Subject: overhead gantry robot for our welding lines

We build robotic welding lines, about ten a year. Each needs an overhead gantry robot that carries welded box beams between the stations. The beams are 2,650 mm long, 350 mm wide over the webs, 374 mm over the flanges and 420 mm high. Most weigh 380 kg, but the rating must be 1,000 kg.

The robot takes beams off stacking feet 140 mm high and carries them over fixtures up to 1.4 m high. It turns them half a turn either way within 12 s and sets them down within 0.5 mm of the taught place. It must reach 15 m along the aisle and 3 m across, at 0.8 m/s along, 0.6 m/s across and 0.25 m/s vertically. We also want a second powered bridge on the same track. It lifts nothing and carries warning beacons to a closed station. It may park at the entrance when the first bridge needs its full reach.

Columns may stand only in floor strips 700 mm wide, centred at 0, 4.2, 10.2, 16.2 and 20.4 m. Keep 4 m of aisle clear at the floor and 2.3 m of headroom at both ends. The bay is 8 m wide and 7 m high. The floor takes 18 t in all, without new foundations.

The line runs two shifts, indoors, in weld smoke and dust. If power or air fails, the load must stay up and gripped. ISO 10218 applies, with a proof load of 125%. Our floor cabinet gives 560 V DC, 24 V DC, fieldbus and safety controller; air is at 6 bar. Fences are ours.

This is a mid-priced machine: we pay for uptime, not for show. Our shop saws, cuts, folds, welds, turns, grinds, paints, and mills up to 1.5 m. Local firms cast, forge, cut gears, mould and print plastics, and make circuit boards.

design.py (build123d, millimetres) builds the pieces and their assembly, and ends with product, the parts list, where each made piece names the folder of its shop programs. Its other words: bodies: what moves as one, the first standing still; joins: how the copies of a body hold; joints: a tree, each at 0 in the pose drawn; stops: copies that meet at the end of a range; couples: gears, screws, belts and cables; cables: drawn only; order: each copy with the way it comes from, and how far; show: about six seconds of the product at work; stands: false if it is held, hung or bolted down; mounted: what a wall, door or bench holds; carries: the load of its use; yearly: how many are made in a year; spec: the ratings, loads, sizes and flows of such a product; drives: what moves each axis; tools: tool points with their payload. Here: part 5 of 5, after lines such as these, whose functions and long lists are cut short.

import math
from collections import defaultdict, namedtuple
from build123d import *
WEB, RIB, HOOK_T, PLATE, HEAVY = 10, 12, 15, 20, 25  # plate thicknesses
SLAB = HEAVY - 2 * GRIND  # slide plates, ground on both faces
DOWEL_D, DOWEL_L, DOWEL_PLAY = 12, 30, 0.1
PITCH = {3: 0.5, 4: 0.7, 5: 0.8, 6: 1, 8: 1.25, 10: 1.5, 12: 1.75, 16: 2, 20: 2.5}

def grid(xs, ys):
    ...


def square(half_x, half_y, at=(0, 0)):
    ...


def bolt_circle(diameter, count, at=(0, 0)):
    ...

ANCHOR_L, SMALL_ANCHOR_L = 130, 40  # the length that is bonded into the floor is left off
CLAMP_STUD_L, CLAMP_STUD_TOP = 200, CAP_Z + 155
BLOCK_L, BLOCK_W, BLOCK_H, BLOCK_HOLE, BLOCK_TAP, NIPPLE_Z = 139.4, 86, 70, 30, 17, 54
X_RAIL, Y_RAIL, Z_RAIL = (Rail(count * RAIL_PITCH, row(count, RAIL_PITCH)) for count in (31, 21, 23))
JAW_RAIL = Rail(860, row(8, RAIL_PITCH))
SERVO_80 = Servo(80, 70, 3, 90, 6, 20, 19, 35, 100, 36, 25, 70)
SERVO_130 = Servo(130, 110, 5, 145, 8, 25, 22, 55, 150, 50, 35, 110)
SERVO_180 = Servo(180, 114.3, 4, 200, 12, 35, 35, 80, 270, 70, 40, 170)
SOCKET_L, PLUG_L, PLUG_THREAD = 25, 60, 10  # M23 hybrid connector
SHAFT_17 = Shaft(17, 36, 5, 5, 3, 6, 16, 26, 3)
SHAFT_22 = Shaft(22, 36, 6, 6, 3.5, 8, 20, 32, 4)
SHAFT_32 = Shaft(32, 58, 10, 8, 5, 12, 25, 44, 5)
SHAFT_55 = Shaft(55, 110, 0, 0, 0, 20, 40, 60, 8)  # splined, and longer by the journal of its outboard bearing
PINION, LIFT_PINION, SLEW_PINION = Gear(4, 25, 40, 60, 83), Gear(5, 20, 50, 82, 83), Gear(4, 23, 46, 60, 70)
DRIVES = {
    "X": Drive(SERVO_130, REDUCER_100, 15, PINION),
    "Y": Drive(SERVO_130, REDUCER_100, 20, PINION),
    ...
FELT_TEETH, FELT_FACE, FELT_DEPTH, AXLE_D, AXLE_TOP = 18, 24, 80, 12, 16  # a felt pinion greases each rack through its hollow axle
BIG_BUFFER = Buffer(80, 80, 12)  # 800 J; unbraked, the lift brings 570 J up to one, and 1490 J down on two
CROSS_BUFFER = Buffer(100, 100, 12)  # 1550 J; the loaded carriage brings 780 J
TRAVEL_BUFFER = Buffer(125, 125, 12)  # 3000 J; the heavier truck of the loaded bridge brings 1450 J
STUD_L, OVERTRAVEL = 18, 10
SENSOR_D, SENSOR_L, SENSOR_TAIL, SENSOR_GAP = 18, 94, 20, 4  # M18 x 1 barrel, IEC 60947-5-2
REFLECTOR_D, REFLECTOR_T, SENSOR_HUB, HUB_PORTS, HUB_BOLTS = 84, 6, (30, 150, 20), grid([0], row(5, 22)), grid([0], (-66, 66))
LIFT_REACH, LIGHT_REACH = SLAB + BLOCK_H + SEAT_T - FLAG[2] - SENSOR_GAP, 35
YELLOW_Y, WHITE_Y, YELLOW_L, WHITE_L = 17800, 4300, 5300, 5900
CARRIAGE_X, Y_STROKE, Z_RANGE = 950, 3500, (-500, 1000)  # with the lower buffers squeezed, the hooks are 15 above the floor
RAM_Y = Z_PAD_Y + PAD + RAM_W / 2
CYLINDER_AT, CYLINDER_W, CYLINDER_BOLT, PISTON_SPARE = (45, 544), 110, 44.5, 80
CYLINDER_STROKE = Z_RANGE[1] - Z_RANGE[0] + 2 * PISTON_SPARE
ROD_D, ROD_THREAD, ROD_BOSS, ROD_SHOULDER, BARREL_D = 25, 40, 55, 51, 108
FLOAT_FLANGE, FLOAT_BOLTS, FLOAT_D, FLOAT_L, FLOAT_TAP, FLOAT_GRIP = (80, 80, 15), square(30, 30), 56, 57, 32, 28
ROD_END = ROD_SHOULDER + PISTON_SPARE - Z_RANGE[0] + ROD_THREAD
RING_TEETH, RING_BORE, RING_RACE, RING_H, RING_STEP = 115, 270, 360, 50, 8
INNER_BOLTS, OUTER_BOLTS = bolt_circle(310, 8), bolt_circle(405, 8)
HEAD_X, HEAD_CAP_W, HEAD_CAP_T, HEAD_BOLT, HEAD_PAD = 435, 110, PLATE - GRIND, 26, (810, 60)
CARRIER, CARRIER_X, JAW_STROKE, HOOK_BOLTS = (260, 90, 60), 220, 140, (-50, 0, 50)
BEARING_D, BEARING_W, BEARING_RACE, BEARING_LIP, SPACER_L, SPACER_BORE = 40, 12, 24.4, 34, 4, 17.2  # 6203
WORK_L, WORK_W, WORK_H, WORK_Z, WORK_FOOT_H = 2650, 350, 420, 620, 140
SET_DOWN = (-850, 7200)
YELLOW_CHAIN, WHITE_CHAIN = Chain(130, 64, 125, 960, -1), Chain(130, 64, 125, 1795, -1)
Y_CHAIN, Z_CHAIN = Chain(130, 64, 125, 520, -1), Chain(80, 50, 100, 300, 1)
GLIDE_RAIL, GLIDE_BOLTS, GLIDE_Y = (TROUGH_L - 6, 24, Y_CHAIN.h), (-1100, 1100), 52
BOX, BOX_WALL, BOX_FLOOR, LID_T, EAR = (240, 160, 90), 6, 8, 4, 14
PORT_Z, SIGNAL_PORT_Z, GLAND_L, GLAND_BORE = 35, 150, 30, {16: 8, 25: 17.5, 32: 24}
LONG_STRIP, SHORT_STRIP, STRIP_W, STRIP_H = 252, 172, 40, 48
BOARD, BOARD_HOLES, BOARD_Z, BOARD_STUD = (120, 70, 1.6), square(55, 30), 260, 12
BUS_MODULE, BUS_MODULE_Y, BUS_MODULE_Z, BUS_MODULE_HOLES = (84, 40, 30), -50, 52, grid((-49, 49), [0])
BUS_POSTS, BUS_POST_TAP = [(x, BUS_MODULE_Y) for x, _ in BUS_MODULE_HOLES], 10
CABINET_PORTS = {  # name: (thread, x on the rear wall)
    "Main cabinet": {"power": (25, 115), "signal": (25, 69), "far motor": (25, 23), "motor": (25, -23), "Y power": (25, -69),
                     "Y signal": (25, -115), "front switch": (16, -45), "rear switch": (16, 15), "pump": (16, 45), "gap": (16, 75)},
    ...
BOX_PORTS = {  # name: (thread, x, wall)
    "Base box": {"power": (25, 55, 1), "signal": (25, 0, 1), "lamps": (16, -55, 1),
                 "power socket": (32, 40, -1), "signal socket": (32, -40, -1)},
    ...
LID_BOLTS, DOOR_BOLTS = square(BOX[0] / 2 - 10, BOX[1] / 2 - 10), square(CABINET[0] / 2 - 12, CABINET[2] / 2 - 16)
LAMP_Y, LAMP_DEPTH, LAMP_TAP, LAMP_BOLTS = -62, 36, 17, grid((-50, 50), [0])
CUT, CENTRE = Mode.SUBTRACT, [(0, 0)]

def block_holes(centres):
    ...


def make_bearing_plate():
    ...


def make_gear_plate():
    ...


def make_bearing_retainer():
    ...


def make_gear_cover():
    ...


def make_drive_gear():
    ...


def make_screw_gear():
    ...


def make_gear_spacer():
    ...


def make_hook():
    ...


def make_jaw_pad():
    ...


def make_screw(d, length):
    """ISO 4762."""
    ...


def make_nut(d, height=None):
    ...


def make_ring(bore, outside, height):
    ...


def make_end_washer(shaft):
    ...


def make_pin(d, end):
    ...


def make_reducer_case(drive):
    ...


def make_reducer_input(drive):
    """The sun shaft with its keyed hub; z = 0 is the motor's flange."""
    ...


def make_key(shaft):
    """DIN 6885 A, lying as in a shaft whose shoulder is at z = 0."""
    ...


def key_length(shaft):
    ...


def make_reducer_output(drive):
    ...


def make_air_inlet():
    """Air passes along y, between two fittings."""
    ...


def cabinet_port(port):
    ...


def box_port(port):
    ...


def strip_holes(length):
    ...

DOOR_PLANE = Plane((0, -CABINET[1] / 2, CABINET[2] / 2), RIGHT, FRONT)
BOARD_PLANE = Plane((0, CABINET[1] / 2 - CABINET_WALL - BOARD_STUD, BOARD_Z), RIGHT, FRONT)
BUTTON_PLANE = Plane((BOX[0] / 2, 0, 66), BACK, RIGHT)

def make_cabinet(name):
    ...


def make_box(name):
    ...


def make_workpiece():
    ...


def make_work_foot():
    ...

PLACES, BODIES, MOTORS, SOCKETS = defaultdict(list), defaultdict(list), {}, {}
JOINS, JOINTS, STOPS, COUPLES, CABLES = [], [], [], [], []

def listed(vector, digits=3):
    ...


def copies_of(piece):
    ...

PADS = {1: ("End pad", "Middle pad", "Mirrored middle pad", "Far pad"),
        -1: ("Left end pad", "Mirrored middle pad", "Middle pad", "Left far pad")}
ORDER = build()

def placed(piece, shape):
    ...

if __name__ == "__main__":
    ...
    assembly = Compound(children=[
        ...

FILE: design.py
        *placed("Bearing plate", make_bearing_plate()),  # Bearing plate
        *placed("Bearing outer ring", make_ring(BEARING_RACE + 0.1, BEARING_D, BEARING_W)),  # Bearing outer ring
        *placed("Bearing inner ring", make_ring(SHAFT_17.d, BEARING_RACE, BEARING_W)),  # Bearing inner ring
        *placed("Gear plate", make_gear_plate()),  # Gear plate
        *placed("Bearing retainer", make_bearing_retainer()),  # Bearing retainer
        *placed("Hook", make_hook()),  # Hook
        *placed("Jaw pad", make_jaw_pad()),  # Jaw pad
        *placed("Gear spacer", make_gear_spacer()),  # Gear spacer
        *placed("Key 5x5", make_key(SHAFT_17)),  # Key 5x5
        *placed("Screw gear", make_screw_gear()),  # Screw gear
        *placed("End washer M6", make_end_washer(SHAFT_17)),  # End washer M6
        *placed("Jaw reducer input", make_reducer_input(DRIVES["Jaw"])),  # Jaw reducer input
        *placed("Jaw reducer output", make_reducer_output(DRIVES["Jaw"])),  # Jaw reducer output
        *placed("Jaw reducer case", make_reducer_case(DRIVES["Jaw"])),  # Jaw reducer case
        *placed("Key 6x6", make_key(SHAFT_22)),  # Key 6x6
        *placed("Drive gear", make_drive_gear()),  # Drive gear
        *placed("End washer M8", make_end_washer(SHAFT_22)),  # End washer M8
        *placed("Gear cover", make_gear_cover()),  # Gear cover
        *placed("Gripper box", make_box("Gripper box")),  # Gripper box
        *placed("Workpiece", make_workpiece()),  # Workpiece
        *placed("Main cabinet", make_cabinet("Main cabinet")),  # Main cabinet
        *placed("Air inlet", make_air_inlet()),  # Air inlet
        *placed("Small anchor", make_pin(12, -SMALL_ANCHOR_L)),  # Small anchor
        *placed("Work foot", make_work_foot()),  # Work foot
        *placed("Small anchor nut", make_nut(12)),  # Small anchor nut
        *placed("Screw M3x8", make_screw(3, 8)),  # Screw M3x8
        *placed("Screw M4x10", make_screw(4, 10)),  # Screw M4x10
        *placed("Screw M5x12", make_screw(5, 12)),  # Screw M5x12
        *placed("Screw M5x16", make_screw(5, 16)),  # Screw M5x16
        *placed("Screw M5x20", make_screw(5, 20)),  # Screw M5x20
        *placed("Screw M6x12", make_screw(6, 12)),  # Screw M6x12
        *placed("Screw M6x16", make_screw(6, 16)),  # Screw M6x16
        *placed("Screw M6x20", make_screw(6, 20)),  # Screw M6x20
        *placed("Screw M6x25", make_screw(6, 25)),  # Screw M6x25
        *placed("Screw M6x30", make_screw(6, 30)),  # Screw M6x30
        *placed("Screw M6x40", make_screw(6, 40)),  # Screw M6x40
        *placed("Screw M6x60", make_screw(6, 60)),  # Screw M6x60
        *placed("Screw M6x80", make_screw(6, 80)),  # Screw M6x80
        *placed("Screw M8x16", make_screw(8, 16)),  # Screw M8x16
        *placed("Screw M8x20", make_screw(8, 20)),  # Screw M8x20
        *placed("Screw M8x25", make_screw(8, 25)),  # Screw M8x25
        *placed("Screw M8x50", make_screw(8, 50)),  # Screw M8x50
        *placed("Screw M10x25", make_screw(10, 25)),  # Screw M10x25
        *placed("Screw M10x30", make_screw(10, 30)),  # Screw M10x30
        *placed("Screw M10x35", make_screw(10, 35)),  # Screw M10x35
        *placed("Screw M10x40", make_screw(10, 40)),  # Screw M10x40
        *placed("Screw M10x70", make_screw(10, 70)),  # Screw M10x70
        *placed("Screw M12x25", make_screw(12, 25)),  # Screw M12x25
        *placed("Screw M12x30", make_screw(12, 30)),  # Screw M12x30
        *placed("Screw M12x35", make_screw(12, 35)),  # Screw M12x35
        *placed("Screw M12x40", make_screw(12, 40)),  # Screw M12x40
        *placed("Screw M12x45", make_screw(12, 45)),  # Screw M12x45
        *placed("Screw M12x55", make_screw(12, 55)),  # Screw M12x55
        *placed("Screw M16x45", make_screw(16, 45)),  # Screw M16x45
        *placed("Screw M16x55", make_screw(16, 55)),  # Screw M16x55
        *placed("Screw M20x40", make_screw(20, 40)),  # Screw M20x40
    ])

# ================================================================ the product
WHITE, YELLOW, RED, BLACK, BLACKENED = "#e9e8e4 paint", "#f0a312 paint", "#a81c2e paint", "#1c1c1e paint", "blackened steel"
S235, S355, DC01, C45 = "mild steel S235", "structural steel S355", "steel DC01", "steel C45"


def made(material, finish, *names):
    """One shape in two colours shares a folder."""
    shared = ("bottom flange", "girder end", "trough bracket")
    folders = [name.lower().partition(" ")[2] if name.split()[0] in ("Yellow", "White") and name.endswith(shared) else name.lower()
               for name in names]
    return {name: {"folder": folder.replace(" ", "_"), "material": material, "finish": finish} for name, folder in zip(names, folders)}


def bought(name, finish, material=C45, grams=None, threads=()):
    extras = {"grams": grams, "threads": list(threads)}
    return {"bought": name, "finish": finish, "material": material, **{key: value for key, value in extras.items() if value}}


def thread(d, z0, z1, points=CENTRE, plane=Plane.XY, pitch=None, male=False):
    return [{"male": male, "d": d, "pitch": pitch or PITCH[d], "from": listed(plane.from_local_coords((x, y, z0))),
             "to": listed(plane.from_local_coords((x, y, z1)))} for x, y in points]


ALUMINIUM, NYLON = "aluminium 6061-T6", "PA6-GF30"


def servo_pieces(servo, rating, grams):
    name = f"servo motor {rating}, 3000 rpm, with built-on 560 V DC drive, safe torque off, 24 V holding brake and absolute encoder"
    tip = servo.flange / 2 + SOCKET_L
    socket = thread(23, PLUG_THREAD - tip, -tip, [(0, servo.drive / 2)], Plane.XZ, 1, True)
    parts = (("stator", BLACK, ()), ("rotor", "steel", ()), ("brake", BLACK, ()), ("encoder", "dark grey paint", ()), ("drive", BLACK, socket))
    return {f"Servo {servo.flange} {part}": bought(name, finish, C45, g, threads) for (part, finish, threads), g in zip(parts, grams)}


def reducer_pieces(axis, grams):
    servo, r, ratio, _ = DRIVES[axis]
    name = f"planetary reducer {ratio}:1, {r.shaft.d} mm {'keyed' if r.shaft.key_w else 'splined'} shaft, for a {servo.flange} flange"
    threads = thread(r.bolt, 0, 2.2 * r.bolt, bolt_circle(r.circle, 4))
    threads += thread(servo.bolt, r.length, r.length - 2.2 * servo.bolt, bolt_circle(servo.circle, 4))
    return {f"{axis} reducer case": bought(name, "dark grey paint", C45, grams, threads),
            f"{axis} reducer input": bought(name, "steel"),
            f"{axis} reducer output": bought(name, "steel", threads=end_thread(r.shaft, -r.shoulder))}


def end_thread(shaft, z):
    return thread(shaft.screw, z - shaft.length, z - shaft.length + shaft.screw_l)


def port_threads(ports, plane):
    return [t for port in ports.values() for t in thread(port[0], 0, -BOX_WALL, plane=plane(port), pitch=1.5)]


def sensor_piece(name, reach):
    return bought(name, "chrome", "brass C360", 90, thread(SENSOR_D, 0, -reach, pitch=1, male=True))


def lamp_pieces(piece, name, lens, threads=()):
    return {piece: bought(name, "black plastic", "PC", threads=threads), f"{piece} lens": bought(name, f"{lens} plastic", "PC")}


RACK_4, RACK_5 = (f"rack and pinion set, module {m}, hardened and ground" for m in (4, 5))
FELT = f"felt lubricating pinion, module {{}}, {FELT_TEETH} teeth, on a hollow axle"
SLEWING = f"slewing ring, sealed four-point bearing, {RING_TEETH} outer teeth of module 4"
LEAD_SCREW = "trapezoidal lead screw Tr24x5, right and left hand, machined ends, with bronze flange nuts"
CYLINDER = f"air cylinder ISO 15552, 100 bore, {CYLINDER_STROKE} stroke, rod thread {ROD_THREAD} long, with elbow and vent plug"
LIMIT_SWITCH = "inductive proximity sensor M18, flush, range 8 mm, 24 V"
BLOCK_THREADS = thread(10, BLOCK_H, BLOCK_H - BLOCK_TAP, block_holes(CENTRE))
BUS_THREADS = thread(4, BUS_MODULE_Z, BUS_MODULE_Z - BUS_POST_TAP, BUS_POSTS)
CABINET_THREADS = (thread(5, 0, -14, DOOR_BOLTS, DOOR_PLANE) + thread(3, 0, -9, BOARD_HOLES, BOARD_PLANE)
                   + thread(4, BOX_FLOOR, 1, strip_holes(LONG_STRIP)) + BUS_THREADS)
BOX_THREADS = thread(5, BOX[2], BOX[2] - 14, LID_BOLTS) + thread(4, BOX_FLOOR, 1, strip_holes(SHORT_STRIP)) + BUS_THREADS
BUTTON_THREAD = {"Base box": thread(22, 0, -BOX_WALL, plane=BUTTON_PLANE, pitch=1)}
LAMP_THREADS = thread(6, 0, LAMP_TAP, LAMP_BOLTS)
KEYED = (SHAFT_17, SHAFT_22, SHAFT_32)
BUFFERS = {"Big": BIG_BUFFER, "Cross": CROSS_BUFFER, "Travel": TRAVEL_BUFFER}

PIECES = {
    **made(S355, WHITE, "Column", "Leg", "Upper brace", "Middle brace", "Strut", "Knee brace", "End runway", "Middle runway",
           "Upper tie", "Lower tie", "Lamp arm", "Duct"),
    **made(S235, WHITE, "Base plate", "Rib", "End cap", "Middle cap", "Mount bar", "Runway lid", "Splice plate", "Stop plate",
           "Trip cam", "Trough bracket", "White top flange", "White web", "White bottom flange", "White foot",
           "White front web", "White girder end", "Web strap"),
    **made(S235, "steel", "Diaphragm"),
    **made("galvanised steel DX51D", "zinc steel", "Trough", "Feed trough", "Short trough"),
    **made(DC01, YELLOW, "Yellow trough"),
    **made(DC01, "#2f507c paint", "Blue panel"),
    "Pale panel": made(DC01, "#c9d0d6 paint", "Blue panel")["Blue panel"],
    **made(DC01, "#a9abab paint", "Web cover"),
    **made(DC01, BLACK, "Chain guide", "Type plate"),
    **made(S235, YELLOW, "Yellow top flange", "Yellow web", "Yellow front web", "Yellow bottom flange", "Yellow foot",
           "Yellow girder end", "Yellow trough bracket", "Front pad", "Rear pad", "Stop post"),
    **made(S235, BLACK, "Sole plate", *PADS[1], "Left end pad", "Left far pad", "Left lamp bracket", "Right lamp bracket",
           "Far lamp bracket", "Truck plate", "Left truck plate", "Truck cheek", "Truck seat", "Buffer plate", "Sensor plate",
           "Reflector plate", "Tow arm", "Flag", "Long flag", "Ledge", "Striker", "Deck", "Shelf", "Stool leg", "Stool top",
           "Guide post", "Buffer seat", "Buffer post"),
    **made(S355, BLACK, "Saddle", "Upright", "Gusset", "Jacking gusset", "Shelf arm", "Bearing post"),
    **made(S355, BLACKENED, "Pinion support", "Stop dog"),
    **made(S235, BLACKENED, "Shim", "Clamp block", "Jaw carrier", "Gear spacer", "Bearing retainer"),
    **made(C45, BLACKENED, "Reducer plate", "Lift reducer plate"),
    **made(S355, RED, "Ram", "Ram head", "Neck", "Spreader beam", "Cross head", "Hook", "Stop rib", "Dog post", "Dog stop"),
    **made(S235, RED, "Ram pad", "Ram foot", "Stop lug", "Chain pad", "Turntable", "Hub rib", "Tool flange",
           "Gripper flange", "Centre plate", "Head pad", "Head cap", "Bearing plate", "Gear plate"),
    **made("alloy steel 42CrMo4", BLACKENED, "Drive gear", "Screw gear", "Jaw pad"),
    **made("PA12", RED, "Gear cover", "Pinion guard"),
    **made("FR4", "green plastic", "Signal board"),
    # Screws on whatever moves, the jack screws and the rod nut are set with medium threadlocker
    **{name: {"bought": f"ISO4762 {name.split()[1]}", "finish": BLACKENED} for name in PLACES if name.startswith("Screw M")},
    "Button screw M6x10": {"bought": "ISO7380 M6x10"},
    "Washer M12": {"bought": "ISO7089 M12"},
    "Anchor": {"bought": f"ROD M24x{ANCHOR_L}", "finish": BLACKENED},
    "Anchor nut": {"bought": "ISO4032 M24", "finish": BLACKENED},
    "Small anchor": {"bought": f"ROD M12x{SMALL_ANCHOR_L}", "finish": BLACKENED},
    "Small anchor nut": {"bought": "ISO4032 M12", "finish": BLACKENED},
    "Clamp stud": {"bought": f"ROD M20x{CLAMP_STUD_L}", "finish": BLACKENED},
    "Clamp nut": {"bought": "ISO4032 M20", "finish": BLACKENED},
    "Rod nut": {"bought": "ISO4035 M20x1.5"},
    "Nut M8": {"bought": "ISO4032 M8"},
    "Nut M12": {"bought": "ISO4032 M12"},
    "Shoulder screw": bought("shoulder screw ISO 7379, 16 x 25, M12", BLACKENED, threads=thread(12, 0, -STUD_L, male=True)),
    "Friction washer": bought("rubber washer 16 x 30 x 5.5", "black rubber", "rubber NBR"),
    "Dowel": {"bought": f"ISO2338 {DOWEL_D}x{DOWEL_L}"},
    "Bearing inner ring": {"bought": "BEARING 6203"},
    "Bearing outer ring": {"bought": "BEARING 6203"},
    **{f"Support {ring} ring": bought("sealed spherical roller bearing 22210", "steel") for ring in ("inner", "outer")},
    **{f"Key {s.key_w}x{s.key_h}": bought(f"parallel key DIN 6885 A {s.key_w} x {s.key_h} x {key_length(s)}", "steel") for s in KEYED},
    **{f"End washer M{s.screw}": bought(f"shaft end washer {s.washer} x {s.washer_t}", BLACKENED) for s in (*KEYED, SHAFT_55)},
    **{f"{axis} rail": bought(f"linear guide rail, size 45, {rail.length} long, hardened and ground", "steel")
       for axis, rail in (("X", X_RAIL), ("Y", Y_RAIL), ("Z", Z_RAIL), ("Jaw", JAW_RAIL))},
    **{name: bought("steel-filled epoxy resin, 160 MPa, poured in place", "#2a2a2c plastic", "resin")
       for name in PLACES if name.endswith(("pad seat", "ram seat", "Foot bed"))},
    "Guide block": bought("linear guide block HGH45CA with wipers and scrapers", "steel", C45, 2730, BLOCK_THREADS),
    # The four hold 40 kN on the rails themselves, twice the loaded ram without its balancer
    "Rail brake": bought("spring-applied rail brake, size 45, 10 kN, opened by oil at 120 to 160 bar", "steel", threads=BLOCK_THREADS),
    **{name: bought(RACK_4, BLACKENED) for name in ("X rack", "Y rack", "Pinion")},
    **{name: bought(RACK_5, BLACKENED) for name in ("Z rack", "Lift pinion")},
    **{f"Felt pinion m{m}": bought(FELT.format(m), "grey plastic", "felt") for m in (4, 5)},
    **{f"Felt axle m{m}": bought(FELT.format(m), "steel", threads=thread(AXLE_D, -SLAB, AXLE_TOP, male=True)) for m in (4, 5)},
    **servo_pieces(SERVO_80, "750 W", (1700, 1000, 600, 150, 700)),
    **servo_pieces(SERVO_130, "2 kW", (5200, 3200, 1700, 300, 2000)),
    **servo_pieces(SERVO_180, "7.5 kW", (20000, 12000, 6000, 600, 5000)),
    **{name: piece for axis, grams in (("X", 5200), ("Y", 5200), ("Z", 22000), ("C", 4400), ("Jaw", 2500))
       for name, piece in reducer_pieces(axis, grams).items()},
    "Motor plug": bought("keyed M23 hybrid motor plug, 630 V 30 A", "chrome", "zinc", 110, thread(23, 0, PLUG_THREAD, pitch=1)),
    "Slewing inner ring": bought(SLEWING, "steel", threads=thread(12, RING_H + RING_STEP, RING_H + RING_STEP - 26, INNER_BOLTS)),
    "Slewing gear ring": bought(SLEWING, "steel", threads=thread(12, 0, 26, OUTER_BOLTS)),
    "Slewing pinion": bought(f"spur pinion, module 4, {SLEW_PINION.teeth} teeth, hardened, bored and keywayed", BLACKENED),
    "Lead screw": bought(LEAD_SCREW, "steel", threads=end_thread(SHAFT_17, -HEAD_X - PLATE)),
    **{f"{hand} hand nut": bought(LEAD_SCREW, "bronze", "phosphor bronze") for hand in ("Left", "Right")},
    **{f"{size} buffer": bought(f"polyurethane buffer {b.d} x {b.length} with M{b.stud} stud", "black rubber", "TPU",
                                threads=thread(b.stud, 0, -STUD_L, male=True)) for size, b in BUFFERS.items()},
    "Balance cylinder": bought(CYLINDER, "aluminium", ALUMINIUM, threads=thread(10, 0, -20, square(CYLINDER_BOLT, CYLINDER_BOLT))),
    "Balance rod": bought(CYLINDER, "chrome", threads=thread(20, ROD_END - ROD_THREAD, ROD_END, pitch=1.5, male=True)),
    "Floating joint": bought("floating joint for a piston rod M20 x 1.5, flange type, 3 mm and 5 degrees each way, 11 kN", BLACKENED,
                             threads=thread(20, -FLOAT_L, FLOAT_TAP - FLOAT_L, pitch=1.5)),
    "Air inlet": bought("air filter G1/2 with lockable shut-off valve and push-in fittings, 10 bar", "aluminium", ALUMINIUM),
    "Air regulator": bought("air regulator G1/2, 10 bar, with check valve and 3/2 solenoid valve 24 V 3 W", "aluminium", ALUMINIUM),
    "Air receiver": bought("air receiver 30 l, 11 bar, with bracket, 8 bar safety valve and drain", "dark grey paint", S235),
    "Brake booster": bought("air-over-oil booster, 6 to 150 bar, 16 cm3, spring return, with quick exhaust, sealed oil reserve and bracket",
                            "aluminium", ALUMINIUM),
    "Hose tie": bought("double-loop cable tie with stand-off, 9 wide", "black plastic", "PA6"),
    "Column cleat": bought("two-part cable cleat for 16, 16, 16 and 6 mm", "black plastic", "PP"),
    "Carriage cleat": bought("two-part cable cleat for 16, 6, 11 and 13 mm", "black plastic", "PP"),
    "Cable clip": bought("screw-down cable clip, 6 mm", "black plastic", "PA6"),
    "Earth lug": bought("crimp ring terminal M6, 6 mm2", "steel", "copper"),
    "Grease pump": bought("automatic grease pump 24 V 5 W, 250 cm3, three outlets", "dark grey plastic", NYLON),
    "Grease divider": bought("progressive grease divider, five outlets", "zinc steel"),
    **{name: bought(f"energy chain {c.w} x {c.h}, R{c.radius}, {metres} m", "black plastic", NYLON) for name, c, metres in (
        ("Yellow bridge chain", YELLOW_CHAIN, 9.55), ("White bridge chain", WHITE_CHAIN, 9.2), ("Carriage chain", Y_CHAIN, 2.4),
        ("Lift chain", Z_CHAIN, 2.15))},
    **{name: bought(f"end bracket with cable clamp for an energy chain {c.w} x {c.h}", "black plastic", NYLON)
       for name, c in (("Fixed end", Y_CHAIN), ("Lift fixed end", Z_CHAIN))},

    "Glide rail": bought(f"glide rail for an energy chain, {GLIDE_RAIL[2]} high, with polyethylene wear strip", "aluminium", ALUMINIUM,
                         threads=thread(6, 0, 10, grid(GLIDE_BOLTS, [0]))),
    "Grommet": bought("rubber edge guard for 3 mm sheet, 600 long", "black rubber", "rubber EPDM"),
    **{name: bought("sheet steel enclosure 300 x 500 x 210 with earth stud, IP65", WHITE, DC01,
                    threads=CABINET_THREADS + port_threads(ports, cabinet_port)) for name, ports in CABINET_PORTS.items()},
    "Cabinet door": bought("enclosure door 300 x 500 with seal and lock", WHITE, DC01),
    **{name: bought("cast aluminium terminal box 240 x 160 x 90 with earth stud, IP66", "dark grey paint", ALUMINIUM,
                    threads=BOX_THREADS + port_threads(ports, box_port) + BUTTON_THREAD.get(name, [])) for name, ports in BOX_PORTS.items()},
    "Box lid": bought("terminal box lid 240 x 160 with seal", "dark grey paint", ALUMINIUM),
    **{f"{size} terminal strip": bought(f"terminal strip {length} long: single-tier 800 V 57 A blocks with branch fuses, earth terminals "
                                        "and fieldbus junction", "grey plastic", NYLON)
       for size, length in (("Long", LONG_STRIP), ("Short", SHORT_STRIP))},
    **{f"Gland M{d}": bought(f"cable gland M{d} x 1.5", "black plastic", "PA6", threads=thread(d, 0, -8, pitch=1.5, male=True)) for d in GLAND_BORE},
    **{name: bought(f"keyed panel socket M32, {poles}", "chrome", "zinc", threads=thread(32, 0, -8, pitch=1.5, male=True))
       for name, poles in (("Base socket", "2 poles and earth, 850 V DC 60 A"), ("Signal socket", "2 x 20 A, 4 signal and 4 bus contacts"))},
    "Bus module": bought("safety fieldbus I/O module 24 V, eight inputs, four outputs of 0.5 A", "grey plastic", NYLON),
    "Sensor hub": bought("passive sensor distributor, four M12 sockets and a home run, 24 V", "black plastic", NYLON),
    "Stop button": bought("emergency stop button 22 mm, two break contacts", "red plastic", NYLON, threads=thread(22, 0, -24, pitch=1, male=True)),
    "Limit switch": sensor_piece(LIMIT_SWITCH, SENSOR_L),
    "Lift limit switch": sensor_piece(LIMIT_SWITCH, LIFT_REACH),
    "Light sensor": sensor_piece("photoelectric distance sensor M18, 24 V", LIGHT_REACH),
    "Reflector": bought(f"prism reflector, {REFLECTOR_D} across, with centre hole", "white plastic", "acrylic"),
    **lamp_pieces("Beacon", "red LED beacon 24 V 8 W", "#f01418"),
    **lamp_pieces("Tail lamp", "red LED beacon 24 V 3 W", "#e03a3a"),
    **lamp_pieces("Short lamp", "amber LED bar lamp 24 V 4 W", "#f5501e", LAMP_THREADS),
    **lamp_pieces("Long lamp", "amber LED bar lamp 24 V 6 W", "#ff8c1a", LAMP_THREADS),
    **lamp_pieces("Round lamp", "round LED signal lamp 24 V 5 W", "#e8141e", LAMP_THREADS),
    "Workpiece": {**bought("welded box beam, the line's work", "#2a2a2c paint", S355), "prop": True},
    "Work foot": {**bought("stacking foot of the line", "dark grey paint", S235), "prop": True},
}


def drive(joint, motor, rated, peak, speed):
    return {"joint": joint, "by": MOTORS[motor], "rated": rated, "peak": peak, "speed": speed, "brake": True}


JAWS_OPEN = {"front jaws": JAW_STROKE, "rear jaws": JAW_STROKE}

product = {
    "name": "Overhead transfer gantry robot, 1000 kg",
    "yearly": 10,
    "pieces": PIECES,
    "bodies": dict(BODIES),
    "joins": JOINS,
    "joints": JOINTS,
    "stops": STOPS,
    "couples": COUPLES,
    "drives": [
        # Peaks are the current limits set in the servo drives.
        drive("yellow travel", "yellow right", 3600, 7200, 1000),
        drive("white travel", "white right", 3600, 7200, 1000),
        drive("cross travel", "cross", 2400, 4800, 750),  # 6.4 N m x 20 x 0.94 on 50 mm
        drive("lift", "lift", 22400, 36000, 300),  # 23.9 N m x 50 x 0.94 on 50 mm
        drive("slew", "slew", 1000, 1500, 20),  # 2.4 N m x 500 x 0.88
        drive("front jaws", "front jaw", 2000, 3000, 49),  # 2.4 N m x 5.1 x 0.3 on a 5 mm lead, shared by two jaws
        drive("rear jaws", "rear jaw", 2000, 3000, 49),
    ],
    "tools": [{"on": "Tool flange-1", "at": [CARRIAGE_X, YELLOW_Y + RAM_Y, WORK_Z + WORK_H / 2], "payload_kg": 1000}],
    # Supply, from the floor cabinet through the two keyed sockets of each base box:
    #   560 V DC link, 40 A, from a regenerative rectifier. Each motor carries its own drive: travel 2 x 4 A on each bridge,
    #   cross 4 A, lift 15 A, slew and jaws 3 x 1.5 A; the yellow bridge takes 31 A in all, and 55 A for under a second
    #   24 V, 16 A: the drives' logic and brake outputs, boards, sensors, valve, pumps and lamps; the yellow bridge takes 11 A
    #   Breakers of both rails are in the floor cabinet; each branch has its fuse on the strip, and so has each signal board
    # Power trunk (16 mm: DC+, DC- and earth, 6 mm2) and signal trunk (16 mm: 24 V on 4 mm2, two stop channels, screened fieldbus)
    # run from each base box through its bridge's chain to a cabinet, and on the yellow bridge on through the Y chain to the
    # carriage box. Each drive has one hybrid cable for DC link, earth, 24 V, stop channels and fieldbus: travel from the
    # cabinets, cross, lift and slew from the carriage box, jaws from the gripper box. Brakes and encoders are wired inside
    # their motors. Limit and gap sensors, pumps and beacons of the bridges hang on the signal boards, and the yellow left pump
    # and the slewing switches on the nearest drive; each cabinet and box has a fieldbus I/O module, which reads and switches
    # its signal board, or the sensors, valve, pump and lamps on its strip.
    # Both stop buttons break two channels of the safety controller, which brakes the axes, takes the torque off all drives
    # and drops the rail brakes' valve.
    # Earth comes with each power trunk to the strip, and goes from there to the enclosure's stud and to the steelwork. A wire
    # bonds each runway to its middle column; splices, runway seats and the troughs' seats are bare metal.
    # Air, 6 bar: from the inlet on the right middle column through both chains to the regulator, which tops the receiver up to
    # 3.7 bar through a check valve. The balance cylinder breathes into the receiver: 3.7 bar with the ram up, 5.5 with it down
    # (2.9 to 4.3 kN), and 6.4 at most straight after a descent. The regulator's valve, fed from the carriage box, gives 6 bar to the
    # booster, whose oil opens the rail brakes; without current or air their springs shut them.
    # The fence and light curtains that keep people out of the aisle belong to the line
    "cables": CABLES,
    "order": ORDER,
    "show": [
        {"move": {"lift": 400}, "seconds": 1},
        {"move": {"yellow travel": SET_DOWN[1] - YELLOW_Y - RAM_Y, "cross travel": SET_DOWN[0] - CARRIAGE_X, "slew": 90,
                  "white travel": -1500}, "seconds": 2.5},
        {"move": {"lift": WORK_FOOT_H - WORK_Z}, "seconds": 1.2},
        {"move": JAWS_OPEN, "seconds": 0.7},
        {"move": {"lift": 0, "release": WORK_Z - WORK_FOOT_H}, "seconds": 1},
    ],
    "carries": [{"on": copies_of("Hook"), "newtons": 9810}],
    "stands": False,
    "mounted": copies_of("Anchor") + copies_of("Small anchor"),
    "spec": {"grams": 16_000_000},
}
